Hand-over after the customer visit

The customer is a consumer robotics brand that sells kits under its own name and has them built under contract. It wants a standard-size digital hobby servo with a metal disc horn for arm and leg joints, 20,000 a year.

**Performance at 7.4 V**
- 1.2 N m at stall, 0.4 N m continuous, 348 degrees a second unloaded, at most 12 W drawn.
- Works from 6.0 V up. 180 degrees of commanded swing, with hard ends just beyond.
- No more than 1 degree of lost motion at the horn.
- Carries a 0.5 kg arm whose centre of mass lies up to 60 mm from the axis.
- Robots fall and jam, so it must survive a few seconds of stall.

**Fits**
- The customer's trays are up to 2 mm thick, with a 41 x 20.5 mm cut-out and the 49.5 x 10 mm screw pattern for 4.6 mm grommets. The servo goes in from above, lead end first.
- At most 29 mm below the face that its ears rest on, and 21 mm above it.
- Horn: four M3 threads on a 25.5 mm circle, with a flat face for the arm. Users swap horns, so the shaft needs the common 25-tooth, 5.9 mm spline with an M3 centre screw.
- Three-wire lead with a 2.54 mm pitch plug, supply in the middle, 50 Hz pulse command.

**Other needs**
- At most 70 g without the loose lead, since leg servos carry each other.
- Indoor, dry use.
- Price to the brand: 13 dollars, packed in bulk. They were firm on this.

**Our side**
We assemble, solder and test in house. Outside we can call on stampers, foundries, platers, moulders, spring makers, milling and bar-turning shops, gear cutters, powder-metal firms, board houses and catalogue suppliers.

## Design

Heights are measured from the servo's floor; x runs along the case towards the lead.

## What the joint has to survive

1. **Stall sets the strength, and the arm sets the duty.** The arm needs 0.5 kg x 9.81 x 0.06 m = 0.29 N m, inside the 0.4 N m continuous rating. Teeth, shaft and end stops must take 1.2 N m, because a fallen robot holds the horn still while the motor drives on.

## One motor, and a narrow window for the ratio

2. **Brushed iron-core motor, 17 x 18 mm.** A brushless motor with a magnetic encoder would wear less, but it needs a dearer drive and sensor, and the 13 dollar price rules it out. The case is 17.5 mm wide inside at the deck, which admits a 17 mm can. Length is limited too: 4 mm more motor would make the servo 30 mm deep below the ears, against 29 allowed.

3. **258.5 to 1.** The motor gives 8.5 mN m at stall and 17,000 rpm free. Lead, bridge and fuse add 0.25 ohms to its 3.39. At full drive it would draw 7.4² / 3.64 = 15 W when stalled, so the firmware holds the drive to 88.5 % whenever the horn turns at less than 100 degrees a second. That leaves 11.8 W and 7.0 mN m. With a train efficiency estimated at 0.67, the torque needs at least 1.2 / (0.0070 x 0.67) = 256 to 1. The speed allows at most 17,000 x 6 / 348 = 293, less what drag takes. Four spur stages of 10:50, 12:48, 12:48 and 13:42 land between the two and leave 12 % of the speed for drag. Wound for 15,000 rpm, the same motor would reach 348 degrees a second only with no drag at all.

## Folding four stages over the motor

4. **Three axes, not five.** In a row, these stages would need 8.5 + 9 + 9 + 9 + 11 + 8.6 = 55 mm from the motor's edge to the output gear's. The case has 38 mm inside. So the first and third gears turn separately on one middle pin, and the second gear stands directly over the motor.

5. **A hood over the motor pinion.** The second gear's pin shares the motor's axis, so it can't reach the deck. Hung from the 1.2 mm roof alone, it would be poorly held. A hood moulded on the deck covers the motor pinion and holds the pin in a seat 2.4 mm deep. The second wheel becomes a bell that turns round this hood. A window in the hood lets the first wheel reach the motor pinion.

6. **Metal follows the load.** From motor to output, the tooth forces at stall are 4.7, 18, 64 and 160 N (pinion torque over pitch radius).
   - The first wheel is brass. In acetal its 1 mm face would see about 4.7 / (1.0 x 0.3 x 0.4) = 39 MPa at the root, too much when warm.
   - The first pinion and second wheel are brass, which cuts fast and needs no heat treatment.
   - The third wheel would see about 1,300 MPa of contact stress in brass, far past yield. It and both its neighbours are hardened steel.

7. **Most of the teeth's play comes from the last mesh.** Each tooth is thinned by 0.015 mm, and the wheels are shifted slightly more than the pinions, which helps the teeth to run free on moulded centres. On exact centres, that leaves 0.045 mm at the output gear's 8.4 mm pitch radius, or 0.3 degrees. All four meshes add up to 0.44 degrees at the horn. But the seats' 0.09 mm position zones can bring two axes 0.09 mm closer, which takes 0.066 mm from the 0.041 mm of play in the finer meshes. The zones must be tightened before release.

## Holding the output shaft in little height

8. **Two ball bearings, 6 x 10 x 3 mm.** Plain bushes are cheaper. But the last mesh pushes with 170 N, and at a friction of 0.15 on a 3 mm radius that costs 77 N mm, 6 % of the torque. The ratio has about 1 % to spare.

9. **The lower bearing sits inside the output gear,** on a spigot of the deck. Under the teeth, it would lift gear and disc by at least 1.2 mm and use up half of the 2.5 mm that is left below the 21 mm limit. The bearing centres are 8.3 mm apart, so an arm's 0.29 N m loads each with 35 N.

10. **Position is read at the output.** A potentiometer under the deck passes its shaft up through the spigot into an acetal coupler in the gear. It knows its angle at power-up, and its 220 degrees of track cover the travel.

11. **Hard stops at 94 degrees each way.** A 2 mm steel pin in the output gear meets two posts in the top case. Stall puts 1.2 / 0.0062 = 194 N on it. The pin stands on the side of the gear that never reaches the third pinion.

## A case that hooks into the tray

12. **Three tiers, with seams at 6.5 and 24 mm.** A case split lengthways would halve every bearing and pin seat. Here the middle case carries the motor below its deck and the gears above it, the top case holds the upper ends of the pins and shaft, and the cover closes the board room. Four 2 x 30 mm screws run up the corners, clear of the round motor.

13. **Moulded glass-filled nylon.** Milled aluminium would carry heat better, but three machined housings per servo don't fit the price. At its widest the case is 40.6 x 20.3 mm. The cover's ends lean in by 4 degrees, so that they swing past the tray's edge.

14. **Aluminium disc.** Its 1.75 cm³ weighs 4.7 g. In steel it would weigh 13.7 g and bring the servo to about 71 g. The centre screw is countersunk flush, so an arm lies flat.

## Board and lead

15. **The board lies 0.5 mm under the motor,** pinched between middle case and cover, so that the soldered motor tabs carry no load. A resettable fuse is in series with the motor, and the firmware is to cut the stall drive to a third after 2 s, which isn't in the model yet.

16. **A pull on the lead ends in the case.** A TPU sleeve moulded on the three cores is squeezed in a notch of the cover, with a flange inside. The cores have slack behind it. The sensor's three wires are looped, so that the board can hang aside during assembly.

## How it is made

- Top case, middle case, cover, coupler: injection moulded, with 0.5 degrees of draft on most inside walls of the three case parts.
- Output gear: metal injection moulded, since gear, recess and spline come out in one piece; then tapped, case-hardened and ground at both bearing seats.
- Other gears: turned and hobbed from bar, with no moulds to pay for. The wheels of the three compound gears are broached and pressed on their pinions' turned-down teeth.
- Disc: turned, broached, drilled and tapped.
- Pins: headed, then hardened; the gear pins are ground. Bushes: turned and reamed brass.
- Label: die-cut film. Board: etched, placed and reflowed.
- Bought: motor, potentiometer, bearings, screws, lead and plug.

## Order of assembly

1. Solder sensor, board and lead together. Press the deck bush and second pin into the middle case.
2. Screw in the sensor from below. Insert the motor with its pinion and screw it from above. Lay in the board and sleeve, and solder the motor's tabs.
3. Slide the first gear in from the side, because the hood blocks it from above. Move it 0.7 mm into mesh and press the middle pin through it.
4. Add the second gear, the output gear with its stop pin, coupler and lower bearing pressed in, and then the third gear, whose wheel lies over the output gear. Grease.
5. Fit the top case, with its two bushes and the upper bearing pressed in, then the cover, and drive the four screws from below.
6. Stick on the label, then push on the disc and draw it home with its screw.

For service, take off the disc; the four screws then open both ends. The board must be unsoldered before the motor comes out.

## Check against the brief

| Target | Verdict |
|---|---|
| 1.2 N m stall | 1.21 worked out at 7.4 V, with the drive held to 88.5 %; rests on the estimated efficiency, to be tested. A winding 25 °C warmer gives about 1.1, a miss, so the motor must give more torque per watt |
| 0.4 N m continuous | about 0.6 A and 1.2 W of winding heat; to be tested |
| 348 degrees a second | 17,000 x 6 / 258.5 = 395 from the bare motor's speed; drag may take 46 of that, which is 0.9 mN m at the motor, before the target is missed; to be tested |
| 12 W | (0.885 x 7.4)² / 3.64 = 11.8 W in the motor circuit at stall, which leaves 0.2 W for the electronics; to be tested. Reversing at full speed would draw over 20 W, so the firmware must limit that too |
| Works from 6.0 V | to be tested; stall torque falls to about 1.0 N m |
| 180 degrees | met: 188 between stops |
| Lost motion of 1 degree | 0.44 from the teeth, about 0.8 estimated with bores and bearings; the seats' zones can add 0.2, which leaves no margin until they are tightened; to be tested |
| 0.5 kg arm | 0.29 N m; follows the continuous test |
| A few seconds of stall | not shown: the brass pair yields (see below); to be tested once it is changed |
| Tray and screw pattern | pattern met: 4.6 mm holes at 49.5 x 10; hooking into a 2 mm tray needs an estimated 40.9 of the 41 mm, to be worked out with the moulding tolerance and tested |
| 29 mm below, 21 above | met: 26 and 18.5 |
| Horn threads, spline, plug | met: four M3 on 25.5 mm; 25 teeth on 5.9 mm, M3 screw; 2.54 mm pitch, supply in the middle |
| Pulse command | to be tested |
| 70 g | 62 estimated; to be weighed |
| Indoor, dry | met; there are no seals |
| 13 dollars | not costed; needs quotes for 20,000 a year before release; served by the brushed motor, potentiometer, moulded case and brass first wheel |

Weak spots that stay open:
- There is no slip clutch, so a hard fall goes straight into the teeth. That shock has to be worked out; the customer must name the drop height.
- The brass pair sees about 680 MPa of contact stress at stall, above where brass starts to yield, and 390 at the continuous load. Of the gears, it will probably wear first. Both pieces must change to hardened steel.
- A rod that pulls on one horn hole at stall, level with the disc's face, can put about 235 N on the upper bearing. The supplier must confirm that.

design.py (build123d, millimetres) builds the pieces and their assembly, and ends with product, the parts list, where each made piece names the folder of its shop programs. Its other words: bodies: what moves as one, the first standing still; joins: how the copies of a body hold; joints: a tree, each at 0 in the pose drawn; stops: copies that meet at the end of a range; couples: gears, screws, belts and cables; cables: drawn only; order: each copy with the way it comes from, and how far; show: about six seconds of the product at work; yearly: how many are made in a year; spec: the ratings, loads, sizes and flows of such a product; drives: what moves each axis; tools: tool points with their payload; tolerances: datums, sizes and fits that matter, by piece. Part 1 of 2:

FILE: design.py
"""Standard-size digital servo with a four-hole aluminium disc horn."""

import math
from collections import namedtuple

from build123d import *


UP = (Align.CENTER, Align.CENTER, Align.MIN)
DRAFT = 0.5
LEAN = math.tan(math.radians(DRAFT))

# ---- Case. The lead end is +x. It hooks, lead first, into the standard cut-out of 41 x 20.5 in a tray up to 2 thick.
CASE_L, CASE_W, CASE_R = 40.3, 20, 1.0      # at the upper seam
LOW_SEAM, UP_SEAM, MOULD_LINE, TOP = 6.5, 24, 28, 37
SEAM_BREAK, EDGE_BREAK, TOP_DRAFT, COVER_DRAFT = 0.15, 0.45, 2, 1.5
COVER_END_DRAFT = 4                         # the cover's ends lean in, so that they swing past the tray's edge
LOW_GROW = 2 * LEAN * (UP_SEAM - LOW_SEAM)
LINE_GROW = 2 * LEAN * (MOULD_LINE - UP_SEAM)
SHOULDER, RAMP_END, CREST_R = 33.7, -2, 25  # the shoulder rises from the motor end and blends into the top
LEAD_RAMP = 15                              # where it falls again at the lead end
BLOCK_X, BLOCK_TOP_X = (-16.8, 19.4), (-14.3, 18.5)
BLOCK_W, BLOCK_TOP_W, BLOCK_R, BLOCK_EDGE = 17.4, 16.4, 0.9, 0.3
LABEL_X, LABEL_L, LABEL_W, LABEL_R, LABEL_T, LABEL_GAP = -7.9, 10, 14.6, 0.5, 0.15, 0.15
EAR_L, EAR_W, EAR_Z, EAR_T, EAR_R, EAR_EDGE = 55, 18.8, 26, 2.5, 1.0, 0.4
MOUNT_L, MOUNT_W, MOUNT_D, MOUNT_SLOT = 49.5, 10, 4.6, 2.8      # the standard 49.5 x 10 servo pattern, for its grommets; bare M3 screws also reach 48 x 10
BOSS_D, BOSS_FOOT, BOSS_TOP, SHAFT_HOLE = 12.6, 15, 38.7, 6.4   # round the upper bearing
WALL, TOP_WALL, ROOF, FLOOR = 1.25, 1.0, 1.2, 1.2
DECK, DECK_T = 24.8, 2                      # the gear deck's top and thickness
UNDER_DECK = DECK - DECK_T
GATE_X, GATE_D, DIMPLE_D, DRILL_POINT = 3.8, 2, 3, 118          # a drill's point takes the sprue off, below the deck's face
DIMPLE_H = DIMPLE_D / 2 / math.tan(math.radians(DRILL_POINT / 2))
LUG_X, LUG_W, LUG_T, LIP_PLAY = 15.2, 2, 1.2, 0.05              # corner lugs that locate the bottom cover and the board
RIB_X, RIB_W, RIB_T = 12.5, 1.2, 1.4        # two ribs that press the board's lead end on the cover's ledges
LEAD_IN, INSIDE_R = 0.3, 0.4                # lead-in chamfers and the radius of inside corners

# ---- Four thread-forming case screws, driven from below
SCREW_L, SCREW_W = 35.2, 15.3
SCREW_D, SCREW_LEN, SCREW_HEAD, SCREW_HEAD_H, SCREW_PITCH = 2, 30, 3.4, 1.3, 0.6
SCREW_SEAT, SCREW_CLEAR, SCREW_PILOT, SCREW_WELL = 1.8, 2.15, 1.65, 3.6
POST_R, TUBE_R, LEDGE_R = 1.7, 2.05, 2.8    # corner bosses of the top case, the middle case and the cover
SCREW_XY = [(i * SCREW_L / 2, j * SCREW_W / 2) for i in (-1, 1) for j in (-1, 1)]

# ---- Four spur stages, 258.5 : 1, with teeth, pins and bores greased
Gear = namedtuple("Gear", "module teeth shift")
SHIFT, BACKLASH, PRESSURE = 0.4, 0.015, 20  # each tooth is thinned by the backlash
WHEEL_SHIFT = -0.45                         # more than the pinions gain, so that the teeth run free on moulded centres
ROOT_FILLET = 0.4                           # in modules
MOTOR_PINION, FIRST_WHEEL = Gear(0.3, 10, SHIFT), Gear(0.3, 50, WHEEL_SHIFT)
FIRST_PINION, SECOND_WHEEL = Gear(0.3, 12, SHIFT), Gear(0.3, 48, WHEEL_SHIFT)
SECOND_PINION, THIRD_WHEEL = Gear(0.3, 12, SHIFT), Gear(0.3, 48, WHEEL_SHIFT)
THIRD_PINION, OUTPUT_WHEEL = Gear(0.4, 13, SHIFT), Gear(0.4, 42, WHEEL_SHIFT)


def centres(pinion, wheel):
    return pinion.module * (pinion.teeth + wheel.teeth) / 2


def tip_d(gear):
    return gear.module * (gear.teeth + 2 + 2 * gear.shift)


def root_d(gear):
    return gear.module * (gear.teeth - 2.5 + 2 * gear.shift)


OUT_X = 10.25
MID_X = OUT_X - centres(THIRD_PINION, OUTPUT_WHEEL)
SECOND_X = MID_X - centres(FIRST_PINION, SECOND_WHEEL)
MOTOR_X = MID_X - centres(MOTOR_PINION, FIRST_WHEEL)
CENTRE_ZONE = 0.09                          # the position that the moulds hold on the seats of the motor and the pins

# Pins and bushes
# The bushes and the stop pin are drawn without their knurls
DECK_BORE, HOOD_BORE = 2, 1.99
PIN_D, PIN_END = 2.01, 0.2                  # the pins are pressed into the deck's bush and the hood
BORE, ROOF_BORE = 2.03, 2.02                # the gears run on the pins, and the top case slips over their ends
BUSH_D, BUSH_H, BUSH_PRESS, BUSH_PROUD, BUSH_PAD, BUSH_EDGE = 3.5, 1.5, 0.04, 0.2, 5.8, 0.15
DECK_BUSH_Z, ROOF_BUSH_Z = DECK + BUSH_PROUD - BUSH_H, 34.6
MID_PIN_L, SECOND_PIN_L, SECOND_PIN_Z = 12.3, 8.4, 27.4         # both stand on the floors of their seats
END_PLAY = 0.1                              # at each end of each gear

# Compound gears: each wheel is pressed on the turned-down teeth of its pinion
Stub = namedtuple("Stub", "major minor press")
SMALL_STUB, LARGE_STUB, GEAR_EDGE = Stub(3.9, 3.4, 0.04), Stub(5.6, 4.7, 0.03), 0.1
FIRST_STUB = SMALL_STUB._replace(press=0.015)                   # a light press, so that the thin brass pinion stays free on its pin
FIRST_Z, FIRST_FACE, FIRST_PINION_L = DECK + BUSH_PROUD + END_PLAY, 1.0, 3.2
THIRD_Z = FIRST_Z + FIRST_PINION_L + END_PLAY
THIRD_FACE = 2
THIRD_WHEEL_Z = ROOF_BUSH_Z - END_PLAY - THIRD_FACE
THIRD_PINION_L = ROOF_BUSH_Z - END_PLAY - THIRD_Z
HOOD_D, HOOD_CEILING, HOOD_TOP, HOOD_WINDOW = 6.8, 26.6, 29.8, 1.25
MESH_TRAVEL = 0.7                           # the first gear slides in this far from its place, and then into the motor pinion's teeth
SECOND_Z, SECOND_FACE, BELL_D, BELL_BORE, BELL_H, BELL_ROOF = 26.5, 1.5, 10.8, 8.8, 5.6, 1.8
SECOND_PINION_Z = HOOD_TOP + END_PLAY
SECOND_PINION_L = ROOF_BUSH_Z - END_PLAY - SECOND_PINION_Z
SECOND_STUB_L = SECOND_Z + BELL_H - SECOND_PINION_Z

# ---- Output, in two MR106ZZ ball bearings (6 x 10 x 3)
BEARING_BORE, BEARING_D, BEARING_H, BEARING_SPLIT, BEARING_RELIEF, RELIEF_H = 6, 10, 3, 7.2, 8.8, 0.2
LOW_BEARING_Z, UP_BEARING_Z, HOUSING_D = 26.5, 34.8, 12.4
JOURNAL_D, SPIGOT_D, OUT_PLAY = 5.99, 5.99, 0.15                # both inner rings slip on; the shaft's end play lies over its collar
GEAR_SEAT, CASE_SEAT = BEARING_D - 0.01, BEARING_D - 0.04       # both outer rings are pressed in
SPIGOT_TOP, SPIGOT_SHOULDER, SPIGOT_FLAT, SPIGOT_BORE = 29.3, 7, 2.55, 3.3     # the flat clears the first wheel
OUT_Z, SKIRT_D, SKIRT_H, OUT_FACE, COLLAR_D, JOURNAL_TOP = 26.6, 15.4, 1.7, 3.8, 6.8, 38.6
OUT_BORE, OUT_TAP_L, COLLAR_FILLET = 2.5, 6, 0.5
SPLINE_TEETH, SPLINE_D, SPLINE_ROOT = 25, 5.9, 5.3              # the standard 25-tooth servo spline
STOP_R, STOP_D, STOP_L, STOP_Z, STOP_PRESS, STOP_PLAY = 6.2, 2, 4.5, 30, 0.02, 0.02
STOP_POST_R, STOP_POST_L, STOP_POST_T, STOP_POST_Z, STOP_NEST = 5.4, 6, 3.6, 32.4, 0.4      # the pin beds in a hollow of each post
COUPLER_D, COUPLER_FLATS, COUPLER_T, COUPLER_PRESS, COUPLER_Z = 6, 4.6, 1.5, 0.05, 29.8
SWING, TRAVEL, POSE = 180, 188, 4

# ---- Disc horn
HORN_D, HORN_T, HORN_TOP, HORN_EDGE = 33, 2, 44.5, 0.25
HORN_PCD, HORN_HOLES, M3, M3_CLEAR, HORN_SINK, HOLE_SINK = 25.5, 4, 3, 3.2, 6.2, 3.3
HUB_D, HUB_H, HUB_FILLET = 9, 3.5, 0.5
SOCKET_D, SOCKET_ROOT, CHIP_D, CHIP_W = 5.94, 5.4, 6.1, 0.5     # 25-tooth socket, clear at tips and roots
SOCKET_GRIP = 0.005                         # tight on each flank: a push fit, which the screw draws home
SHAFT_TOP = HORN_TOP - HORN_T
HORN_SCREW_L, HORN_SCREW_HEAD, HORN_SCREW_RIM, HORN_SCREW_TURN = 6, 5.8, 0.2, -18

# ---- Motor, with a nylon end cap
MOTOR_D, MOTOR_L, MOTOR_CAP, MOTOR_BOSS, MOTOR_BOSS_H, MOTOR_TAIL, MOTOR_TAIL_H = 17, 18, 2, 5, 1.2, 4.5, 1.2
MOTOR_HOLES, MOTOR_SCREW, MOTOR_SCREW_L, MOTOR_SCREW_SINK, MOTOR_THREAD_L = 11, 1.6, 4, 0.3, 3
MOTOR_TABS, TAB_W, TAB_T, TAB_L = 12, 1.2, 0.3, 2.3
MOTOR_SHAFT, PINION_Z, PINION_L = 1.5, 24.3, 2
KNURL_D, KNURL_W, KNURL_TEETH, KNURL_L = 1.6, 0.1, 8, 1.5       # the shaft's plain tip starts the pinion, and its knurl cuts into the bore
ARMATURE_D, ARMATURE_L, COMMUTATOR_D, COMMUTATOR_L, AIR_GAP = 11, 9, 3.5, 3, 0.25
CRADLE_T, CRADLE_H, CRADLE_W, CRADLE_PLAY, PILOT_PLAY = 1.1, 9, 14, 0.15, 0.06
MOTOR_STALL, MOTOR_RPM, MOTOR_OHMS, VOLTS = 0.0085, 17000, 3.39, 7.4
STALL_DRIVE = 0.885                         # the firmware holds the drive to this share near stall, to keep within 12 W
SERIES_OHMS, EFFICIENCY = 0.25, 0.67        # of lead, bridge and fuse; of the train, with the friction on its pins

# ---- Potentiometer
POT_W, POT_H, POT_EARS, POT_EAR_D, POT_EAR_T, POT_BUSH, POT_BUSH_H = 10, 4.3, 13.8, 3.4, 1, 4.8, 1
POT_SHAFT, POT_FLATS, POT_FLAT_L, POT_SHAFT_TOP, POT_SHAFT_IN = 3, 2, 3, 31.1, 3
POT_TAB_X, POT_TAB_PITCH, POT_TAB_L = 4, 2.5, 2.5
POT_SCREW, POT_SCREW_L, POT_PILOT = 1.7, 5, 1.35

# ---- Board, lead and plug
BOARD_X, BOARD_W, BOARD_T, BOARD_NOTCH_R = (-18.2, 17.8), 17, 0.8, 2.2
BOARD_GAP = 0.5                             # between the board's copper and the motor's end cap
BOARD_TOP = UNDER_DECK - MOTOR_L - BOARD_GAP
BOARD_Z = BOARD_TOP - BOARD_T               # the case screws pinch the board between the middle case and the cover's ledges
BOARD_STEP_X, BOARD_STEP_W, BOARD_STEP_R = 13.9, 15.6, 0.5      # its lead end narrows to fit between two lugs
BOARD_TAIL_HOLE, TAB_HOLE, LEAD_HOLE, SENSOR_HOLE = 5, 1.4, 0.8, 0.7
LEAD_PAD_X, LEAD_PAD_PITCH, SENSOR_PAD_Y, SENSOR_PAD_PITCH = 11.8, 2, -6.2, 2.2
CORE_D, SENSOR_WIRE_D = 1.2, 0.9
LOOP_X, LOOP_Y, LOOP_R, LOOP_PITCH = 5, -1.6, 2.8, 1            # slack in the sensor wires: the board hangs aside while the sensor is screwed in
BOW_X, BOW_H = 14.7, 0.6                    # slack in the lead, so that a pull ends in the sleeve's flange
NECK_W, NECK_H, FLANGE_W, FLANGE_H, FLANGE_T = 5.6, 3, 7, 4.2, 0.8
NECK_SQUEEZE = 0.3                          # the neck is this much taller than its notch
SLEEVE_L, SLEEVE_H, SLEEVE_TIP_W, SLEEVE_TIP_H, SLEEVE_R, SLEEVE_PLAY = 6.5, 2.5, 5.6, 2.4, 0.8, 0.05
LEAD_Z = LOW_SEAM - NECK_H / 2              # the sleeve is moulded on the lead, and trapped in the cover's notch
END_WALL_X = (CASE_L + LOW_GROW) / 2
PLUG_L, PLUG_W, PLUG_H, PLUG_PITCH, CONTACT_L, CONTACT_W, CAVITY_W = 14, 7.9, 2.6, 2.54, 11, 1.6, 1.7     # JR servo plug for 0.64 square pins
PLUG_AT = (56, -60, PLUG_H / 2)


# ---- Sketches that several pieces share

def polar(r, angle):
    return r * math.cos(angle), r * math.sin(angle)


def half_tooth(gear, r):
    """Half the angle that an involute tooth takes up at radius r."""
    alpha = math.radians(PRESSURE)
    base = gear.module * gear.teeth / 2 * math.cos(alpha)
    at_r = math.acos(min(base / r, 1))
    thick = math.pi / 2 + 2 * gear.shift * math.tan(alpha) - BACKLASH / gear.module
    return thick / gear.teeth + math.tan(alpha) - alpha - math.tan(at_r) + at_r


def gear_face(gear, z=0):
    """A spur gear's outline, with a tooth on +x and a fillet at each root."""
    tip, root, pitch = tip_d(gear) / 2, root_d(gear) / 2, 2 * math.pi / gear.teeth
    round_r = ROOT_FILLET * gear.module
    blend = root + round_r
    foot = max(blend, gear.module * gear.teeth / 2 * math.cos(math.radians(PRESSURE)))
    at_foot, at_tip, edges = half_tooth(gear, foot), half_tooth(gear, tip), []
    at_root = at_foot + round_r / blend
    for k in range(gear.teeth):
        a = k * pitch
        for side in (-1, 1):
            edges.append(Edge.make_three_point_arc(*[polar(r, a + side * half_tooth(gear, r)) for r in (foot, (foot + tip) / 2, tip)]))
            if foot > blend:
                edges.append(Edge.make_line(polar(blend, a + side * at_foot), polar(foot, a + side * at_foot)))
            edges.append(Edge.make_tangent_arc(polar(root, a + side * at_root), polar(1, a + side * (at_root - math.pi / 2)), polar(blend, a + side * at_foot)))
        edges.append(Edge.make_three_point_arc(polar(tip, a - at_tip), polar(tip, a), polar(tip, a + at_tip)))
        edges.append(Edge.make_three_point_arc(polar(root, a + at_root), polar(root, a + pitch / 2), polar(root, a + pitch - at_root)))
    return Pos(0, 0, z) * Face(Wire(edges))


def stub_hole(gear, stub):
    """The toothed hole of a wheel: tight on the flanks of the pinion's stub, and round on its turned tips, which centre the wheel."""
    outer, inner = (stub.major - stub.press) / 2, stub.minor / 2
    flank = [inner + (outer - inner) * k / 3 for k in range(5)]
    steps = [*[(-1, r) for r in flank], *[(1, r) for r in reversed(flank)]]
    with BuildSketch(mode=Mode.PRIVATE) as sketch:
        add(outline([polar(r, 2 * math.pi * k / gear.teeth + side * (half_tooth(gear, r) - stub.press / 4 / r)) for k in range(gear.teeth) for side, r in steps]))
        Circle(outer, mode=Mode.INTERSECT)
    return sketch.sketch


def spline_points(major, minor, grip=0):
    """The 25-tooth serration, with a tooth on +x. Shaft and socket have the same flanks, which grip moves into the tooth."""
    pitch = 2 * math.pi / SPLINE_TEETH
    (x0, y0), (x1, y1) = polar(SPLINE_ROOT / 2, 0.4 * pitch), polar(SPLINE_D / 2, 0.1 * pitch)
    steps = [(-1, minor), (-1, major), (1, major), (1, minor)]

    def half_angle(d):
        along = (d - SPLINE_ROOT) / (SPLINE_D - SPLINE_ROOT)
        return math.atan2(y0 + along * (y1 - y0) - grip, x0 + along * (x1 - x0))

    return [polar(d / 2, k * pitch + side * half_angle(d)) for k in range(SPLINE_TEETH) for side, d in steps]


def outline(points, z=0):
    return Face(Wire.make_polygon([(x, y, z) for x, y in points]))


def plan(length, width, radius, z, x=0):
    """A rounded rectangle at height z."""
    with BuildSketch(Plane.XY.offset(z), mode=Mode.PRIVATE) as sketch:
        with Locations((x, 0)):
            RectangleRounded(length, width, radius)
    return sketch.sketch


def room_plan(length, width, boss_r, z, x=0, blend=INSIDE_R):
    """A rectangle at height z, less a boss round each case screw, which is blended into the sides."""
    with BuildSketch(Plane.XY.offset(z), mode=Mode.PRIVATE) as sketch:
        with Locations((x, 0)):
            Rectangle(length, width)
        with GridLocations(SCREW_L + 10, SCREW_W + 10, 2, 2):
            RectangleRounded(10 + 2 * boss_r, 10 + 2 * boss_r, boss_r, mode=Mode.SUBTRACT)
        if blend:
            sides = sketch.vertices().group_by(Axis.X), sketch.vertices().group_by(Axis.Y)
            fillet([corner for rows in sides for corner in rows[0] + rows[-1]], blend)
    return sketch.sketch


def drafted_room(length, width, boss_r, mouth, floor):
    """Mouth and floor of a room in a moulding."""
    lean = LEAN * abs(floor - mouth)
    return [room_plan(length, width, boss_r, mouth), room_plan(length - 2 * lean, width - 2 * lean, boss_r + lean, floor)]


def flatted(d, across, z=0):
    """A circle with two flats."""
    with BuildSketch(Plane.XY.offset(z), mode=Mode.PRIVATE) as sketch:
        Circle(d / 2)
        Rectangle(d + 1, across, mode=Mode.INTERSECT)
    return sketch.sketch


def half_section(points, x=0):
    """(diameter, z) points as a face to revolve about the upright axis at x."""
    return Face(Wire.make_polygon([(x + d / 2, 0, z) for d, z in points]))


def upright(x):
    return Axis((x, 0, 0), (0, 0, 1))


def roof_line(drop):
    """The top case from the side, with its two ramps, lowered by drop."""
    end, past = CASE_L / 2, 1
    motor_end = SHOULDER - past * (TOP - SHOULDER) / (end + RAMP_END)
    lead_end = SHOULDER - past * (TOP - SHOULDER) / (end - LEAD_RAMP)
    corners = [(-end - past, 0), (end + past, 0), (end + past, lead_end), (LEAD_RAMP, TOP), (RAMP_END, TOP), (-end - past, motor_end)]
    side = Face(Wire.make_polygon([(x, 0, z - drop) for x, z in corners]))
    return side.fillet_2d(CREST_R - drop, side.vertices().group_by(Axis.Z)[-1].sort_by(Axis.X)[:1])


def block_plans(inset):
    """Foot and top of the raised block that carries the label."""
    rows = ((BLOCK_X, BLOCK_W, SHOULDER - inset), (BLOCK_TOP_X, BLOCK_TOP_W, TOP - inset))
    return [plan(x1 - x0 - 2 * inset, w - 2 * inset, BLOCK_R, z, (x0 + x1) / 2) for (x0, x1), w, z in rows]


def cross_recess(span, z, depth):
    """Mouth and floor of a cross recess."""
    faces = []
    for size, arm, at in ((span, span / 4, z), (span / 3, span / 6, z - depth)):
        a, b = size / 2, arm / 2
        faces.append(outline([(a, b), (b, b), (b, a), (-b, a), (-b, b), (-a, b), (-a, -b), (-b, -b), (-b, -a), (b, -a), (b, -b), (a, -b)], at))
    return faces


# ---- Case

def make_top_case():
    with BuildPart() as posts:
        at_stop, height, nest = Plane(Location((OUT_X, 0, STOP_POST_Z), TRAVEL / 2)), TOP - STOP_POST_Z, STOP_D / 2 + STOP_PLAY
        with BuildSketch(at_stop):
            with Locations((STOP_POST_R, STOP_D / 2 - STOP_NEST)):
                Rectangle(STOP_POST_L, STOP_POST_T, align=(Align.MIN, Align.MIN))
        extrude(amount=height, taper=-DRAFT)
        with Locations(at_stop.location * Pos(STOP_R, 0)):
            Cone(nest, nest - LEAN * height, height, align=UP, mode=Mode.SUBTRACT)
        mirror(about=Plane.XZ)
    with BuildPart() as room:
        loft(drafted_room(CASE_L - 2 * TOP_WALL, CASE_W - 2 * TOP_WALL, POST_R, UP_SEAM, TOP), ruled=True)
        extrude(roof_line(ROOF), CASE_W, both=True, mode=Mode.INTERSECT)
        loft(block_plans(ROOF), ruled=True)
        # the four screw bosses run up into the roof
        with BuildSketch(Plane.XY.offset(SHOULDER - 2 * ROOF)):
            with Locations(*SCREW_XY):
                Circle(POST_R)
        extrude(amount=TOP - SHOULDER + 2 * ROOF, mode=Mode.SUBTRACT)
        # bearing housing, bush pads and the two stop posts
        with BuildSketch(Plane.XY.offset(UP_BEARING_Z)):
            with Locations((OUT_X, 0)):
                Circle(HOUSING_D / 2)
            with Locations((MID_X, 0), (SECOND_X, 0)):
                Circle(BUSH_PAD / 2)
        extrude(amount=TOP - UP_BEARING_Z, mode=Mode.SUBTRACT)
        add(posts.part, mode=Mode.SUBTRACT)
    with BuildPart() as ears:
        with BuildSketch(Plane.XY.offset(EAR_Z)):
            RectangleRounded(EAR_L, EAR_W, EAR_R)
        extrude(amount=EAR_T)
        fillet(ears.edges().filter_by(Plane.XY), EAR_EDGE)
        with BuildSketch(Plane.XY.offset(EAR_Z)):
            with GridLocations(MOUNT_L, MOUNT_W, 2, 2):
                Circle(MOUNT_D / 2)
            with GridLocations(EAR_L, MOUNT_W, 2, 2):
                Rectangle(EAR_L - MOUNT_L, MOUNT_SLOT)
        extrude(amount=EAR_T, mode=Mode.SUBTRACT)
    with BuildPart() as block:
        loft(block_plans(0), ruled=True)
        fillet(block.edges().group_by(Axis.Z)[-1], BLOCK_EDGE)
    with BuildPart() as part:
        widest = plan(CASE_L + LINE_GROW, CASE_W + LINE_GROW, CASE_R, MOULD_LINE)
        extrude(widest, TOP - MOULD_LINE + 1, taper=TOP_DRAFT)
        extrude(roof_line(0), CASE_W, both=True, mode=Mode.INTERSECT)
        crests = part.edges().filter_by(Axis.Y).sort_by(Axis.X)[1:-1]
        chamfer([e for e in part.edges() if e.bounding_box().min.Z > SHOULDER - 1 and e not in crests], EDGE_BREAK)
        loft([plan(CASE_L, CASE_W, CASE_R - LINE_GROW / 2, UP_SEAM), widest])
        chamfer(part.edges().group_by(Axis.Z)[0], SEAM_BREAK)
        add([ears.part, block.part])
        with Locations((OUT_X, 0, TOP)):
            Cone(BOSS_FOOT / 2, BOSS_D / 2, BOSS_TOP - TOP, align=UP)
        add(room.part, mode=Mode.SUBTRACT)
        # label recess
        extrude(plan(LABEL_L + 2 * LABEL_GAP, LABEL_W + 2 * LABEL_GAP, LABEL_R + LABEL_GAP, TOP - LABEL_T, LABEL_X), 1, mode=Mode.SUBTRACT)
        # bearing seat, with a shoulder for the outer ring only
        seat = UP_BEARING_Z + BEARING_H
        revolve(half_section([(0, UP_BEARING_Z), (BEARING_D + 2 * LEAD_IN, UP_BEARING_Z), (CASE_SEAT, UP_BEARING_Z + LEAD_IN), (CASE_SEAT, seat),
                              (BEARING_RELIEF, seat), (BEARING_RELIEF - 2 * RELIEF_H, seat + RELIEF_H / 2), (SHAFT_HOLE, seat + RELIEF_H / 2),
                              (SHAFT_HOLE, BOSS_TOP), (0, BOSS_TOP)], OUT_X), upright(OUT_X), mode=Mode.SUBTRACT)
        # bush pockets and screw pilots
        for x in (MID_X, SECOND_X):
            mouth, pocket = ROOF_BUSH_Z + BUSH_PROUD, BUSH_D - BUSH_PRESS
            revolve(half_section([(0, mouth), (pocket + 2 * BUSH_EDGE, mouth), (pocket, mouth + BUSH_EDGE), (pocket, ROOF_BUSH_Z + BUSH_H), (0, ROOF_BUSH_Z + BUSH_H)], x),
                    upright(x), mode=Mode.SUBTRACT)
        with Locations(*[(x, y, UP_SEAM) for x, y in SCREW_XY]):
            depth = SCREW_SEAT + SCREW_LEN + 0.6 - UP_SEAM
            Cone(SCREW_PILOT / 2 + LEAN * depth / 2, SCREW_PILOT / 2 - LEAN * depth / 2, depth, align=UP, mode=Mode.SUBTRACT)
            Cone(SCREW_D / 2 + 0.05, SCREW_PILOT / 2, SCREW_PITCH, align=UP, mode=Mode.SUBTRACT)
    return part.part


def hood_core():
    """The bore for the motor's boss, which runs on up into the hood."""
    return half_section([(0, UNDER_DECK), (MOTOR_BOSS + 2 * LEAD_IN, UNDER_DECK), (MOTOR_BOSS + PILOT_PLAY, UNDER_DECK + LEAD_IN),
                         (MOTOR_BOSS + PILOT_PLAY, DECK), (MOTOR_BOSS, HOOD_CEILING), (0, HOOD_CEILING)], MOTOR_X)


def middle_moulding():
    """The middle case as it leaves the mould."""
    inner_l, inner_w = CASE_L + LOW_GROW - 2 * WALL, CASE_W + LOW_GROW - 2 * WALL
    with BuildPart() as lugs:
        # the lugs at the motor end and the ribs bear on the board; the lugs at the lead end run on past its edges
        for x, wide, proud, end in ((-LUG_X, LUG_W, LUG_T, BOARD_TOP), (RIB_X, RIB_W, RIB_T, BOARD_TOP), (LUG_X, LUG_W, LUG_T, BOARD_Z + SEAM_BREAK)):
            with BuildSketch(Plane.XY.offset(UNDER_DECK)):
                with Locations((x, -inner_w / 2), (x, inner_w / 2)):
                    Rectangle(wide, 2 * proud)
            extrude(amount=end - UNDER_DECK, taper=DRAFT)
        with BuildPart(mode=Mode.INTERSECT) as limit:
            extrude(room_plan(inner_l - 2 * LIP_PLAY, inner_w - 2 * LIP_PLAY, TUBE_R - LOW_GROW / 2 + LIP_PLAY, LOW_SEAM), BOARD_Z - LOW_SEAM, taper=DRAFT)
            extrude(plan(inner_l + LUG_T, inner_w + LUG_T, CASE_R, LOW_SEAM), UNDER_DECK - LOW_SEAM)
        chamfer(lugs.edges().group_by(Axis.Z)[0].filter_by(Axis.X), LEAD_IN)
    with BuildPart() as room:
        loft(drafted_room(inner_l, inner_w, TUBE_R - LOW_GROW / 2, LOW_SEAM, UNDER_DECK), ruled=True)
        fillet(room.edges().group_by(Axis.Z)[-1], LEAD_IN)
        # cradle that guides the motor in
        with BuildSketch(Plane.XY.offset(UNDER_DECK)):
            with Locations((MOTOR_X, 0)):
                Circle(MOTOR_D / 2 + CRADLE_PLAY + CRADLE_T)
                Circle(MOTOR_D / 2 + CRADLE_PLAY, mode=Mode.SUBTRACT)
                Polygon((0, 0), (CRADLE_W, -CRADLE_W), (CRADLE_W, CRADLE_W), align=None, mode=Mode.INTERSECT)
        extrude(amount=-CRADLE_H, taper=DRAFT, mode=Mode.SUBTRACT)
        # bosses for the potentiometer, joined to the side walls
        with BuildSketch(Plane.XY.offset(UNDER_DECK)):
            with Locations(*[(OUT_X, side * (POT_EARS / 2 + 2)) for side in (-1, 1)]):
                SlotCenterToCenter(4, POT_EAR_D + 0.1, rotation=90)
        extrude(amount=POT_EAR_T - POT_H, taper=DRAFT, mode=Mode.SUBTRACT)
    with BuildPart() as hood:
        with Locations((MOTOR_X, 0, DECK)):
            Cone(HOOD_D / 2, HOOD_D / 2 - LEAN * (HOOD_TOP - DECK), HOOD_TOP - DECK, align=UP)
        split(bisect_by=Plane((MOTOR_X + HOOD_WINDOW, 0, DECK), z_dir=(1, 0, LEAN)), keep=Keep.BOTTOM)
        with Locations((MOTOR_X, 0, HOOD_CEILING)):
            Cone(MOTOR_BOSS / 2, MOTOR_BOSS / 2 - LEAN * (HOOD_TOP - HOOD_CEILING), HOOD_TOP - HOOD_CEILING, align=UP)
    with BuildPart() as spigot:
        revolve(half_section([(0, DECK), (SPIGOT_SHOULDER, DECK), (SPIGOT_SHOULDER, LOW_BEARING_Z), (SPIGOT_D, LOW_BEARING_Z),
                              (SPIGOT_D, SPIGOT_TOP - LEAD_IN), (SPIGOT_D - 2 * LEAD_IN, SPIGOT_TOP), (0, SPIGOT_TOP)], OUT_X), upright(OUT_X))
        split(bisect_by=Plane((OUT_X - SPIGOT_FLAT, 0, DECK), z_dir=(-1, 0, LEAN)), keep=Keep.BOTTOM)
    with BuildPart() as part:
        extrude(plan(CASE_L + LOW_GROW, CASE_W + LOW_GROW, CASE_R + LOW_GROW / 2, LOW_SEAM), UP_SEAM - LOW_SEAM, taper=DRAFT)
        chamfer(part.edges().filter_by(Plane.XY), SEAM_BREAK)
        # the deck rises into the top case and locates it
        extrude(room_plan(CASE_L - 2 * (TOP_WALL + LIP_PLAY), CASE_W - 2 * (TOP_WALL + LIP_PLAY), POST_R + LIP_PLAY, UP_SEAM), DECK - UP_SEAM)
        chamfer(part.edges().group_by(Axis.Z)[-1], LEAD_IN)
        add(room.part, mode=Mode.SUBTRACT)
        add([hood.part, spigot.part, lugs.part])
        # motor bore and screw holes
        revolve(hood_core(), upright(MOTOR_X), mode=Mode.SUBTRACT)
        with Locations(*[(MOTOR_X, side * MOTOR_HOLES / 2, DECK) for side in (-1, 1)]):
            CounterBoreHole(MOTOR_SCREW / 2 + 0.1, MOTOR_SCREW + 0.15, MOTOR_SCREW_SINK, DECK_T)
        # seats for the second pin and the bush
        revolve(half_section([(0, SECOND_PIN_Z), (HOOD_BORE, SECOND_PIN_Z), (HOOD_BORE, HOOD_TOP - BUSH_EDGE), (HOOD_BORE + 2 * BUSH_EDGE, HOOD_TOP), (0, HOOD_TOP)], SECOND_X),
                upright(SECOND_X), mode=Mode.SUBTRACT)
        pocket = BUSH_D - BUSH_PRESS
        revolve(half_section([(0, DECK_BUSH_Z), (pocket, DECK_BUSH_Z), (pocket, DECK - BUSH_EDGE), (pocket + 2 * BUSH_EDGE, DECK), (0, DECK)], MID_X),
                upright(MID_X), mode=Mode.SUBTRACT)
        # the potentiometer's pilot, shaft way and screw pilots
        step = UNDER_DECK + POT_BUSH_H + 0.1
        revolve(half_section([(0, UNDER_DECK), (POT_BUSH + 2 * LEAD_IN, UNDER_DECK), (POT_BUSH + PILOT_PLAY, UNDER_DECK + LEAD_IN), (POT_BUSH + PILOT_PLAY, step),
                              (SPIGOT_BORE + 2 * LEAN * (SPIGOT_TOP - step), step), (SPIGOT_BORE, SPIGOT_TOP), (0, SPIGOT_TOP)], OUT_X), upright(OUT_X), mode=Mode.SUBTRACT)
        with Locations(*[(OUT_X, side * POT_EARS / 2, UNDER_DECK - POT_H + POT_EAR_T) for side in (-1, 1)]):
            depth = POT_SCREW_L - POT_EAR_T + 0.5
            Cone(POT_PILOT / 2 + LEAN * depth / 2, POT_PILOT / 2 - LEAN * depth / 2, depth, align=UP, mode=Mode.SUBTRACT)
        # ways for the case screws
        with Locations(*[(x, y, LOW_SEAM) for x, y in SCREW_XY]):
            Cone(SCREW_CLEAR / 2, (SCREW_CLEAR + LOW_GROW) / 2, UP_SEAM - LOW_SEAM, align=UP, mode=Mode.SUBTRACT)
    return part.part


def make_middle_case():
    with BuildPart() as part:
        add(middle_moulding())
        revolve(half_section([(0, DECK - DIMPLE_H), (DIMPLE_D, DECK), (0, DECK)], GATE_X), upright(GATE_X), mode=Mode.SUBTRACT)
    return part.part


def cover_plan(z, inset=0):
    """The outside of the bottom cover at height z."""
    end, side = (inset + (LOW_SEAM - z) * math.tan(math.radians(angle)) - LOW_GROW / 2 for angle in (COVER_END_DRAFT, COVER_DRAFT))
    return plan(CASE_L - 2 * end, CASE_W - 2 * side, CASE_R - side, z)


def make_bottom_cover():
    length, width = CASE_L + LOW_GROW, CASE_W + LOW_GROW
    narrower = 2 * WALL + 2 * LEAN * (LOW_SEAM - BOARD_Z)
    with BuildPart() as well:
        extrude(room_plan(length - narrower, width - narrower, LEDGE_R, BOARD_Z), FLOOR - BOARD_Z, taper=DRAFT)
        fillet(well.edges().group_by(Axis.Z)[0], LEAD_IN)
    with BuildPart() as part:
        loft([cover_plan(0, LEAD_IN), cover_plan(LEAD_IN), cover_plan(LOW_SEAM - SEAM_BREAK), cover_plan(LOW_SEAM, SEAM_BREAK)], ruled=True)
        # the tray, with a lead-in; its corner bosses widen into ledges for the board
        extrude(room_plan(length - 2 * WALL, width - 2 * WALL, TUBE_R - LOW_GROW / 2, LOW_SEAM), BOARD_Z - LOW_SEAM, taper=DRAFT, mode=Mode.SUBTRACT)
        chamfer(part.faces().sort_by(Axis.Z)[-1].inner_wires()[0].edges(), SEAM_BREAK)
        add(well.part, mode=Mode.SUBTRACT)
        with Locations((END_WALL_X, 0, LEAD_Z)):
            Box(4 * WALL, NECK_W, NECK_H, mode=Mode.SUBTRACT)
        with Locations(*SCREW_XY):
            Cylinder(SCREW_WELL / 2, SCREW_SEAT, align=UP, mode=Mode.SUBTRACT)
            Cone(SCREW_CLEAR / 2, SCREW_CLEAR / 2 + LEAN * LOW_SEAM, LOW_SEAM, align=UP, mode=Mode.SUBTRACT)
    return part.part


def make_label():
    with BuildPart() as part:
        extrude(plan(LABEL_L, LABEL_W, LABEL_R, 0), LABEL_T)
    return part.part


def sleeve_way():
    """The section of the three-core lead, along x."""
    with BuildSketch(Plane.YZ.offset(-WALL - SLEEVE_PLAY - FLANGE_T), mode=Mode.PRIVATE) as sketch:
        SlotOverall(3 * CORE_D, CORE_D)
    return sketch.sketch


SLEEVE_WAY_L = WALL + SLEEVE_PLAY + FLANGE_T + SLEEVE_L


def make_lead_sleeve():
    """Along x; its origin lies on the outside of the end wall."""
    with BuildPart() as part:
        with BuildSketch(Plane.YZ):
            RectangleRounded(FLANGE_W, SLEEVE_H, SLEEVE_R)
        with BuildSketch(Plane.YZ.offset(SLEEVE_L)):
            RectangleRounded(SLEEVE_TIP_W, SLEEVE_TIP_H, SLEEVE_R)
        loft()
        with BuildSketch(Plane.YZ):
            RectangleRounded(NECK_W, NECK_H + NECK_SQUEEZE, 0.3)
        extrude(amount=-WALL - SLEEVE_PLAY)
        with BuildSketch(Plane.YZ.offset(-WALL - SLEEVE_PLAY)):
            RectangleRounded(FLANGE_W, FLANGE_H, SLEEVE_R)
        extrude(amount=-FLANGE_T)
        extrude(sleeve_way(), SLEEVE_WAY_L, mode=Mode.SUBTRACT)
    return part.part


# ---- Gears

def pinion_blank(gear, stub, length, stub_l):
    """(diameter, z) round a pinion's blank, with the stub for its wheel at z = 0."""
    e, tip = GEAR_EDGE, tip_d(gear)
    return [(stub.major - 2 * e, 0), (stub.major, e), (stub.major, stub_l), (tip, stub_l), (tip, length - e), (tip - 2 * e, length)]


def chamfered_bore(d, length):
    """(diameter, z) down a bore with a lead-in at each end."""
    return [(d + 2 * GEAR_EDGE, length), (d, length - GEAR_EDGE), (d, GEAR_EDGE), (d + 2 * GEAR_EDGE, 0)]


def pinion(gear, stub, length, stub_l):
    with BuildPart() as part:
        extrude(gear_face(gear), length, dir=(0, 0, 1))
        revolve(half_section([*pinion_blank(gear, stub, length, stub_l), *chamfered_bore(BORE, length)]), Axis.Z, mode=Mode.INTERSECT)
    return part.part


def make_motor_pinion():
    with BuildPart() as part:
        extrude(gear_face(MOTOR_PINION), PINION_L, dir=(0, 0, 1))
        e, tip = GEAR_EDGE, tip_d(MOTOR_PINION)
        revolve(half_section([(tip - 2 * e, 0), (tip, e), (tip, PINION_L - e), (tip - 2 * e, PINION_L), *chamfered_bore(MOTOR_SHAFT, PINION_L)]), Axis.Z, mode=Mode.INTERSECT)
    return part.part


def make_first_pinion():
    return pinion(FIRST_PINION, FIRST_STUB, FIRST_PINION_L, FIRST_FACE)


def make_second_pinion():
    return pinion(SECOND_PINION, SMALL_STUB, SECOND_PINION_L, SECOND_STUB_L)


THIRD_STUB_L = THIRD_Z + THIRD_PINION_L - THIRD_WHEEL_Z


def make_third_pinion():
    return pinion(THIRD_PINION, LARGE_STUB, THIRD_PINION_L, THIRD_STUB_L)


def make_first_wheel():
    with BuildPart() as part:
        extrude(gear_face(FIRST_WHEEL), FIRST_FACE, dir=(0, 0, 1))
        extrude(stub_hole(FIRST_PINION, FIRST_STUB), FIRST_FACE, dir=(0, 0, 1), mode=Mode.SUBTRACT)
    return part.part


def make_second_wheel():
    """A bell that covers the hood, with the teeth on its rim."""
    with BuildPart() as part:
        extrude(gear_face(SECOND_WHEEL), SECOND_FACE, dir=(0, 0, 1))
        revolve(half_section([(0, SECOND_FACE), (BELL_D, SECOND_FACE), (BELL_D, BELL_H - LEAD_IN), (BELL_D - 2 * LEAD_IN, BELL_H), (0, BELL_H)]), Axis.Z)
        revolve(half_section([(0, 0), (BELL_BORE + 2 * LEAD_IN, 0), (BELL_BORE, LEAD_IN), (BELL_BORE, BELL_H - BELL_ROOF), (0, BELL_H - BELL_ROOF)]), Axis.Z, mode=Mode.SUBTRACT)
        extrude(stub_hole(SECOND_PINION, SMALL_STUB), BELL_H, dir=(0, 0, 1), mode=Mode.SUBTRACT)
    return part.part


def make_third_wheel():
    with BuildPart() as part:
        extrude(gear_face(THIRD_WHEEL), THIRD_FACE, dir=(0, 0, 1))
        extrude(stub_hole(THIRD_PINION, LARGE_STUB), THIRD_FACE, dir=(0, 0, 1), mode=Mode.SUBTRACT)
    return part.part


def output_blank(stock=0):
    """The output gear without its tapped hole; stock is left on both bearing seats."""
    gear_top, seat, journal = SKIRT_H + OUT_FACE, LOW_BEARING_Z + BEARING_H - OUT_Z, JOURNAL_TOP - OUT_Z
    collar, top, recess = UP_BEARING_Z - OUT_PLAY - OUT_Z, SHAFT_TOP - OUT_Z, GEAR_SEAT - 2 * stock
    with BuildPart() as part:
        extrude(outline(spline_points(SPLINE_D, SPLINE_ROOT), journal), top - journal, dir=(0, 0, 1))
        revolve(half_section([(0, journal), (SPLINE_D + 1, journal), (SPLINE_D + 1, top - LEAD_IN - 0.5), (SPLINE_D - 2 * LEAD_IN - 0.1, top + 0.05), (0, top + 0.05)]), Axis.Z, mode=Mode.INTERSECT)
        revolve(half_section([(0, 0), (SKIRT_D, 0), (SKIRT_D, SKIRT_H), (COLLAR_D, SKIRT_H), (COLLAR_D, collar), (JOURNAL_D + 2 * stock, collar),
                              (JOURNAL_D + 2 * stock, journal), (0, journal)]), Axis.Z)
        extrude(gear_face(OUTPUT_WHEEL, SKIRT_H), gear_top - SKIRT_H, dir=(0, 0, 1))
        fillet(part.edges().filter_by(GeomType.CIRCLE).filter_by(lambda c: abs(c.radius - COLLAR_D / 2) < 0.01).sort_by(Axis.Z)[0], COLLAR_FILLET)
        # recess for the lower bearing, with a shoulder for the outer ring only, and the coupler's pocket
        revolve(half_section([(0, 0), (BEARING_D + 2 * RELIEF_H, 0), (recess, RELIEF_H + stock), (recess, seat), (BEARING_RELIEF, seat),
                              (BEARING_RELIEF - 2 * RELIEF_H, seat + RELIEF_H), (0, seat + RELIEF_H)]), Axis.Z, mode=Mode.SUBTRACT)
        extrude(flatted(COUPLER_D, COUPLER_FLATS, seat), COUPLER_Z + COUPLER_T - OUT_Z - seat, mode=Mode.SUBTRACT)
        # blind hole for the knurled stop pin
        hole = STOP_D - STOP_PRESS
        revolve(half_section([(0, STOP_Z - OUT_Z), (hole, STOP_Z - OUT_Z), (hole, gear_top - GEAR_EDGE), (hole + 2 * GEAR_EDGE, gear_top), (0, gear_top)], STOP_R),
                upright(STOP_R), mode=Mode.SUBTRACT)
    return part.part


def make_output_gear():
    with BuildPart() as part:
        add(output_blank())
        with Locations((0, 0, SHAFT_TOP - OUT_Z)):
            Hole(OUT_BORE / 2)
            Hole(M3 / 2, OUT_TAP_L)
    return part.part


def make_sensor_coupler():
    with BuildPart() as part:
        extrude(flatted(COUPLER_D + COUPLER_PRESS, COUPLER_FLATS + COUPLER_PRESS), COUPLER_T)
        extrude(flatted(POT_SHAFT + 0.1, POT_FLATS), COUPLER_T, mode=Mode.SUBTRACT)
        chamfer(part.faces().sort_by(Axis.Z)[-1].outer_wire().edges(), RELIEF_H)
        chamfer(part.faces().sort_by(Axis.Z)[0].inner_wires()[0].edges(), LEAD_IN)
    return part.part


def gear_pin(length, d=PIN_D):
    with BuildPart() as part:
        Cylinder(d / 2, length, align=UP)
        chamfer(part.edges().filter_by(GeomType.CIRCLE), PIN_END)
    return part.part


def make_middle_pin():
    return gear_pin(MID_PIN_L)


def make_second_pin():
    return gear_pin(SECOND_PIN_L)


def make_stop_pin():
    return gear_pin(STOP_L, STOP_D)


def brass_bush(bore):
    with BuildPart() as part:
        Cylinder(BUSH_D / 2, BUSH_H, align=UP)
        Hole(bore / 2)
        chamfer(part.edges().filter_by(GeomType.CIRCLE), BUSH_EDGE)
    return part.part


def make_pin_bush():
    return brass_bush(ROOF_BORE)


def make_deck_bush():
    return brass_bush(DECK_BORE)


# ---- Horn

def make_disc_horn():
    """Its origin lies on the hub's end."""
    top, e = HUB_H + HORN_T, HORN_EDGE
    with BuildPart() as part:
        revolve(half_section([(0, 0), (HUB_D - 2 * e, 0), (HUB_D, e), (HUB_D, HUB_H), (HORN_D - 2 * e, HUB_H), (HORN_D, HUB_H + e),
                              (HORN_D, top - e), (HORN_D - 2 * e, top), (0, top)]), Axis.Z)
        fillet(part.edges().filter_by(GeomType.CIRCLE).filter_by(lambda c: abs(c.radius - HUB_D / 2) < 0.01).sort_by(Axis.Z)[-1], HUB_FILLET)
        # splined socket, its lead-in and the chip groove at its floor
        extrude(outline(spline_points(SOCKET_D, SOCKET_ROOT, SOCKET_GRIP)), HUB_H, dir=(0, 0, 1), mode=Mode.SUBTRACT)
        Cone(CHIP_D / 2, SOCKET_ROOT / 2 - 0.1, (CHIP_D - SOCKET_ROOT) / 2 + 0.1, align=UP, mode=Mode.SUBTRACT)
        with Locations((0, 0, HUB_H - CHIP_W)):
            Cylinder(CHIP_D / 2, CHIP_W, align=UP, mode=Mode.SUBTRACT)
        with Locations((0, 0, top)):
            CounterSinkHole(M3_CLEAR / 2, HORN_SINK / 2, counter_sink_angle=90)
            with PolarLocations(HORN_PCD / 2, HORN_HOLES):
                CounterSinkHole(M3 / 2, HOLE_SINK / 2, counter_sink_angle=90)
    return part.part


def board_plan(inset=0):
    """The board's outline, clear of the four case screws."""
    with BuildSketch(mode=Mode.PRIVATE) as sketch:
        add(room_plan(BOARD_X[1] - BOARD_X[0] - 2 * inset, BOARD_W - 2 * inset, BOARD_NOTCH_R + inset, 0, sum(BOARD_X) / 2, blend=0))
        with Locations((BOARD_STEP_X + 5, 0)):
            with GridLocations(1, BOARD_STEP_W + 10, 1, 2):
                RectangleRounded(10 + 2 * inset, 10 + 2 * inset, BOARD_STEP_R + inset, mode=Mode.SUBTRACT)
    return sketch.sketch


MOTOR_PADS = [(MOTOR_X, side * MOTOR_TABS / 2) for side in (-1, 1)]
LEAD_PADS = [(LEAD_PAD_X, k * LEAD_PAD_PITCH) for k in (-1, 0, 1)]
SENSOR_PADS = [(LEAD_PAD_X + k * SENSOR_PAD_PITCH, SENSOR_PAD_Y) for k in (-1, 0, 1)]


def make_control_board():
    with BuildPart() as part:
        extrude(board_plan(), BOARD_T)
        for places, d in (([(MOTOR_X, 0)], BOARD_TAIL_HOLE), (MOTOR_PADS, TAB_HOLE), (LEAD_PADS, LEAD_HOLE), (SENSOR_PADS, SENSOR_HOLE)):
            with Locations(*places):
                Hole(d / 2)
    return part.part


# ---- Bought parts

def make_motor_can():
    """Its origin lies on the front face."""
    with BuildPart() as part:
        revolve(half_section([(0, -MOTOR_L - MOTOR_TAIL_H), (MOTOR_TAIL, -MOTOR_L - MOTOR_TAIL_H), (MOTOR_TAIL, -MOTOR_L), (MOTOR_D - 0.8, -MOTOR_L),
                              (MOTOR_D - 0.8, MOTOR_CAP / 4 - MOTOR_L), (MOTOR_D, MOTOR_CAP / 4 - MOTOR_L), (MOTOR_D, -0.5), (MOTOR_D - 1, 0), (MOTOR_BOSS, 0),
                              (MOTOR_BOSS, MOTOR_BOSS_H - 0.2), (MOTOR_BOSS - 0.4, MOTOR_BOSS_H), (0, MOTOR_BOSS_H)]), Axis.Z)
        with Locations((0, 0, MOTOR_BOSS_H)):
            Hole(MOTOR_SHAFT / 2 + 0.02, MOTOR_BOSS_H + MOTOR_L)
        with Locations((0, 0, MOTOR_CAP - MOTOR_L)):
            Cylinder(ARMATURE_D / 2 + AIR_GAP, MOTOR_L - MOTOR_CAP - MOTOR_THREAD_L - 0.5, align=UP, mode=Mode.SUBTRACT)
        with GridLocations(1, MOTOR_HOLES, 1, 2):
            Hole(MOTOR_SCREW / 2, MOTOR_THREAD_L)
        with Locations((0, 0, -MOTOR_L - TAB_L)):
            with GridLocations(1, MOTOR_TABS, 1, 2):
                Box(TAB_W, TAB_T, TAB_L, align=UP)
    return part.part


def make_motor_rotor():
    with BuildPart() as part:
        with Locations((0, 0, END_PLAY - MOTOR_L)):
            Cylinder(MOTOR_SHAFT / 2, MOTOR_L - END_PLAY + PINION_Z + PINION_L - UNDER_DECK, align=UP)
        chamfer(part.edges().group_by(Axis.Z)[-1], PIN_END)
        with Locations((0, 0, MOTOR_CAP - MOTOR_L + AIR_GAP)):
            Cylinder(COMMUTATOR_D / 2, COMMUTATOR_L, align=UP)
            with Locations((0, 0, COMMUTATOR_L)):
                Cylinder(ARMATURE_D / 2, ARMATURE_L, align=UP)
        with BuildSketch(Plane.XY.offset(PINION_Z - UNDER_DECK)):
            with PolarLocations(MOTOR_SHAFT / 2, KNURL_TEETH):
                Rectangle(MOTOR_SHAFT / 4, KNURL_W)
            Circle(KNURL_D / 2, mode=Mode.INTERSECT)
        extrude(amount=KNURL_L)
    return part.part


def make_potentiometer():
    """Its origin lies on the face that meets the deck."""
    with BuildPart() as part:
        extrude(plan(POT_W, POT_W, 1, 0), -POT_H)
        Cylinder(POT_BUSH / 2, POT_BUSH_H, align=UP)
        with BuildSketch(Plane.XY.offset(-POT_H)):
            SlotCenterToCenter(POT_EARS, POT_EAR_D, rotation=90)
            with GridLocations(1, POT_EARS, 1, 2):
                Circle(POT_SCREW / 2 + 0.1, mode=Mode.SUBTRACT)
        extrude(amount=POT_EAR_T)
        with Locations((POT_TAB_X, 0, -POT_H - POT_TAB_L)):
            with GridLocations(1, POT_TAB_PITCH, 1, 3):
                Box(TAB_T, 1, POT_TAB_L, align=UP)
        Hole(POT_SHAFT / 2 + 0.02, POT_SHAFT_IN + END_PLAY)
    return part.part


def make_potentiometer_shaft():
    flats = POT_SHAFT_TOP - UNDER_DECK - POT_FLAT_L
    with BuildPart() as part:
        with Locations((0, 0, -POT_SHAFT_IN)):
            Cylinder(POT_SHAFT / 2, POT_SHAFT_IN + flats, align=UP)
        extrude(flatted(POT_SHAFT, POT_FLATS, flats), POT_FLAT_L)
        chamfer(part.edges().group_by(Axis.Z)[-1], RELIEF_H)
    return part.part


def make_bearing_inner_ring():
    with BuildPart() as part:
        Cylinder(BEARING_SPLIT / 2, BEARING_H, align=UP)
        Hole(BEARING_BORE / 2)
    return part.part


def make_bearing_outer_ring():
    """With its balls and shields, which lie a little below the faces."""
    inside, e, h = BEARING_SPLIT + 0.06, 0.15, BEARING_H
    with BuildPart() as part:
        revolve(half_section([(inside, e), (BEARING_RELIEF, e), (BEARING_RELIEF, 0), (BEARING_D - 2 * e, 0), (BEARING_D, e), (BEARING_D, h - e),
                              (BEARING_D - 2 * e, h), (BEARING_RELIEF, h), (BEARING_RELIEF, h - e), (inside, h - e)]), Axis.Z)
    return part.part


def pan_screw(d, length, head, head_h, tip, tip_l):
    with BuildPart() as part:
        revolve(half_section([(0, -length), (tip, -length), (d, tip_l - length), (d, 0), (head, 0), (head, head_h), (0, head_h)]), Axis.Z)
        fillet(part.edges().group_by(Axis.Z)[-1], head_h / 2)
        loft(cross_recess(0.55 * head, head_h, 0.8 * head_h), mode=Mode.SUBTRACT)
    return part.part

def make_case_screw():
    return pan_screw(SCREW_D, SCREW_LEN, SCREW_HEAD, SCREW_HEAD_H, 1.4, 0.6)


def make_motor_screw():
    return pan_screw(MOTOR_SCREW, MOTOR_SCREW_L, 3.2, 1.3, 1.2, 0.2)


def make_sensor_screw():
    return pan_screw(POT_SCREW, POT_SCREW_L, 3.2, 1.4, 0.3, 1.4)


def make_horn_screw():
    """Its origin lies at the top of the head's cone."""
    cone, length = (HORN_SCREW_HEAD - M3) / 2, HORN_SCREW_L - HORN_SCREW_RIM
    with BuildPart() as part:
        revolve(half_section([(0, -length), (M3 - 0.6, -length), (M3, 0.3 - length), (M3, -cone), (HORN_SCREW_HEAD, 0), (HORN_SCREW_HEAD, HORN_SCREW_RIM), (0, HORN_SCREW_RIM)]), Axis.Z)
        fillet(part.edges().group_by(Axis.Z)[-1], HORN_SCREW_RIM * 0.75)
        loft(cross_recess(3.8, HORN_SCREW_RIM, 1.7), mode=Mode.SUBTRACT)
    return part.part


def make_plug_housing():
    """The cores enter at x = 0; two bevelled edges key it."""
    with BuildPart() as part:
        Box(PLUG_L, PLUG_W, PLUG_H, align=(Align.MIN, Align.CENTER, Align.CENTER))
        chamfer(part.edges().filter_by(Axis.X).group_by(Axis.Z)[-1], 0.5)
        with GridLocations(1, PLUG_PITCH, 1, 3):
            Box(PLUG_L - 1, CAVITY_W, CAVITY_W, align=(Align.MIN, Align.CENTER, Align.CENTER), mode=Mode.SUBTRACT)
            Box(PLUG_L, 0.9, 0.9, align=(Align.MIN, Align.CENTER, Align.CENTER), mode=Mode.SUBTRACT)
            with Locations((PLUG_L / 2, 0, PLUG_H / 2)):
                Box(3, 1.2, 1.2, mode=Mode.SUBTRACT)
    return part.part


def make_plug_contact():
    with BuildPart() as part:
        Box(CONTACT_L, CONTACT_W, CONTACT_W, align=(Align.MIN, Align.CENTER, Align.CENTER))
        with Locations((CONTACT_L, 0, 0)):
            Box(CONTACT_L, 0.64, 0.64, mode=Mode.SUBTRACT)
    return part.part



def meshed(gear, mate, mate_angle, side):
    """The angle of a gear whose mate stands on its +x (side 1) or -x side (side -1)."""
    own, other = (0, 180) if side > 0 else (180, 0)
    return (own + (180 - mate.teeth * (mate_angle - other)) / gear.teeth) % 360


THIRD_ANGLE = meshed(THIRD_PINION, OUTPUT_WHEEL, POSE, 1)
SECOND_ANGLE = meshed(SECOND_PINION, THIRD_WHEEL, THIRD_ANGLE, 1)
FIRST_ANGLE = meshed(FIRST_PINION, SECOND_WHEEL, SECOND_ANGLE, -1)
MOTOR_ANGLE = meshed(MOTOR_PINION, FIRST_WHEEL, FIRST_ANGLE, 1)


def at(x, z, angle=0):
    return Location((x, 0, z), (0, 0, angle))


FLIP = Location((0, 0, 0), (180, 0, 0))
PLUG = Location(PLUG_AT, (0, 0, 180))

if __name__ == "__main__":
    bush, inner_ring, outer_ring = make_pin_bush(), make_bearing_inner_ring(), make_bearing_outer_ring()
    case_screw, motor_screw, sensor_screw, contact = make_case_screw(), make_motor_screw(), make_sensor_screw(), make_plug_contact()
    assembly = Compound(children=[
        at(0, 0) * make_middle_case(),  # Middle case-1
        at(0, 0) * make_top_case(),  # Top case-1
        at(0, 0) * make_bottom_cover(),  # Bottom cover-1
        at(LABEL_X, TOP - LABEL_T) * make_label(),  # Label-1
        *[Location((x, y, SCREW_SEAT)) * FLIP * case_screw for x, y in SCREW_XY],  # Case screw
        at(MOTOR_X, UNDER_DECK) * make_motor_can(),  # Motor can-1
        at(MOTOR_X, UNDER_DECK, MOTOR_ANGLE) * make_motor_rotor(),  # Motor rotor-1
        at(MOTOR_X, PINION_Z, MOTOR_ANGLE) * make_motor_pinion(),  # Motor pinion-1
        *[Location((MOTOR_X, side * MOTOR_HOLES / 2, DECK - MOTOR_SCREW_SINK)) * motor_screw for side in (-1, 1)],  # Motor screw
        at(MID_X, DECK_BUSH_Z) * make_deck_bush(),  # Deck bush-1
        at(MID_X, ROOF_BUSH_Z) * bush,  # Pin bush-1
        at(SECOND_X, ROOF_BUSH_Z) * bush,  # Pin bush-2
        at(MID_X, DECK_BUSH_Z) * make_middle_pin(),  # Middle pin-1
        at(SECOND_X, SECOND_PIN_Z) * make_second_pin(),  # Second pin-1
        at(MID_X, FIRST_Z, FIRST_ANGLE) * make_first_wheel(),  # First wheel-1
        at(MID_X, FIRST_Z, FIRST_ANGLE) * make_first_pinion(),  # First pinion-1
        at(SECOND_X, SECOND_Z, SECOND_ANGLE) * make_second_wheel(),  # Second wheel-1
        at(SECOND_X, SECOND_PINION_Z, SECOND_ANGLE) * make_second_pinion(),  # Second pinion-1
        at(MID_X, THIRD_WHEEL_Z, THIRD_ANGLE) * make_third_wheel(),  # Third wheel-1
        at(MID_X, THIRD_Z + THIRD_PINION_L, THIRD_ANGLE) * FLIP * make_third_pinion(),  # Third pinion-1
        at(OUT_X, OUT_Z, POSE) * make_output_gear(),  # Output gear-1
        at(OUT_X, STOP_Z, POSE) * at(STOP_R, 0) * make_stop_pin(),  # Stop pin-1
        at(OUT_X, COUPLER_Z, POSE) * make_sensor_coupler(),  # Sensor coupler-1
        *[at(OUT_X, z) * inner_ring for z in (LOW_BEARING_Z, UP_BEARING_Z)],  # Bearing inner ring
        *[at(OUT_X, z) * outer_ring for z in (LOW_BEARING_Z, UP_BEARING_Z)],  # Bearing outer ring
        at(OUT_X, SHAFT_TOP - HUB_H, POSE) * make_disc_horn(),  # Disc horn-1
        at(OUT_X, HORN_TOP - (HORN_SINK - HORN_SCREW_HEAD) / 2, HORN_SCREW_TURN) * make_horn_screw(),  # Horn screw-1
        at(OUT_X, UNDER_DECK) * make_potentiometer(),  # Potentiometer-1
        at(OUT_X, UNDER_DECK, POSE) * make_potentiometer_shaft(),  # Potentiometer shaft-1
        *[Location((OUT_X, side * POT_EARS / 2, UNDER_DECK - POT_H)) * FLIP * sensor_screw for side in (-1, 1)],  # Sensor screw
        at(0, BOARD_Z) * make_control_board(),  # Control board-1
        at(END_WALL_X, LEAD_Z) * make_lead_sleeve(),  # Lead sleeve-1
        PLUG * make_plug_housing(),  # Plug housing-1
        *[PLUG * Location((PLUG_L - 1 - CONTACT_L, k * PLUG_PITCH, 0)) * contact for k in (-1, 0, 1)],  # Plug contact
    ])
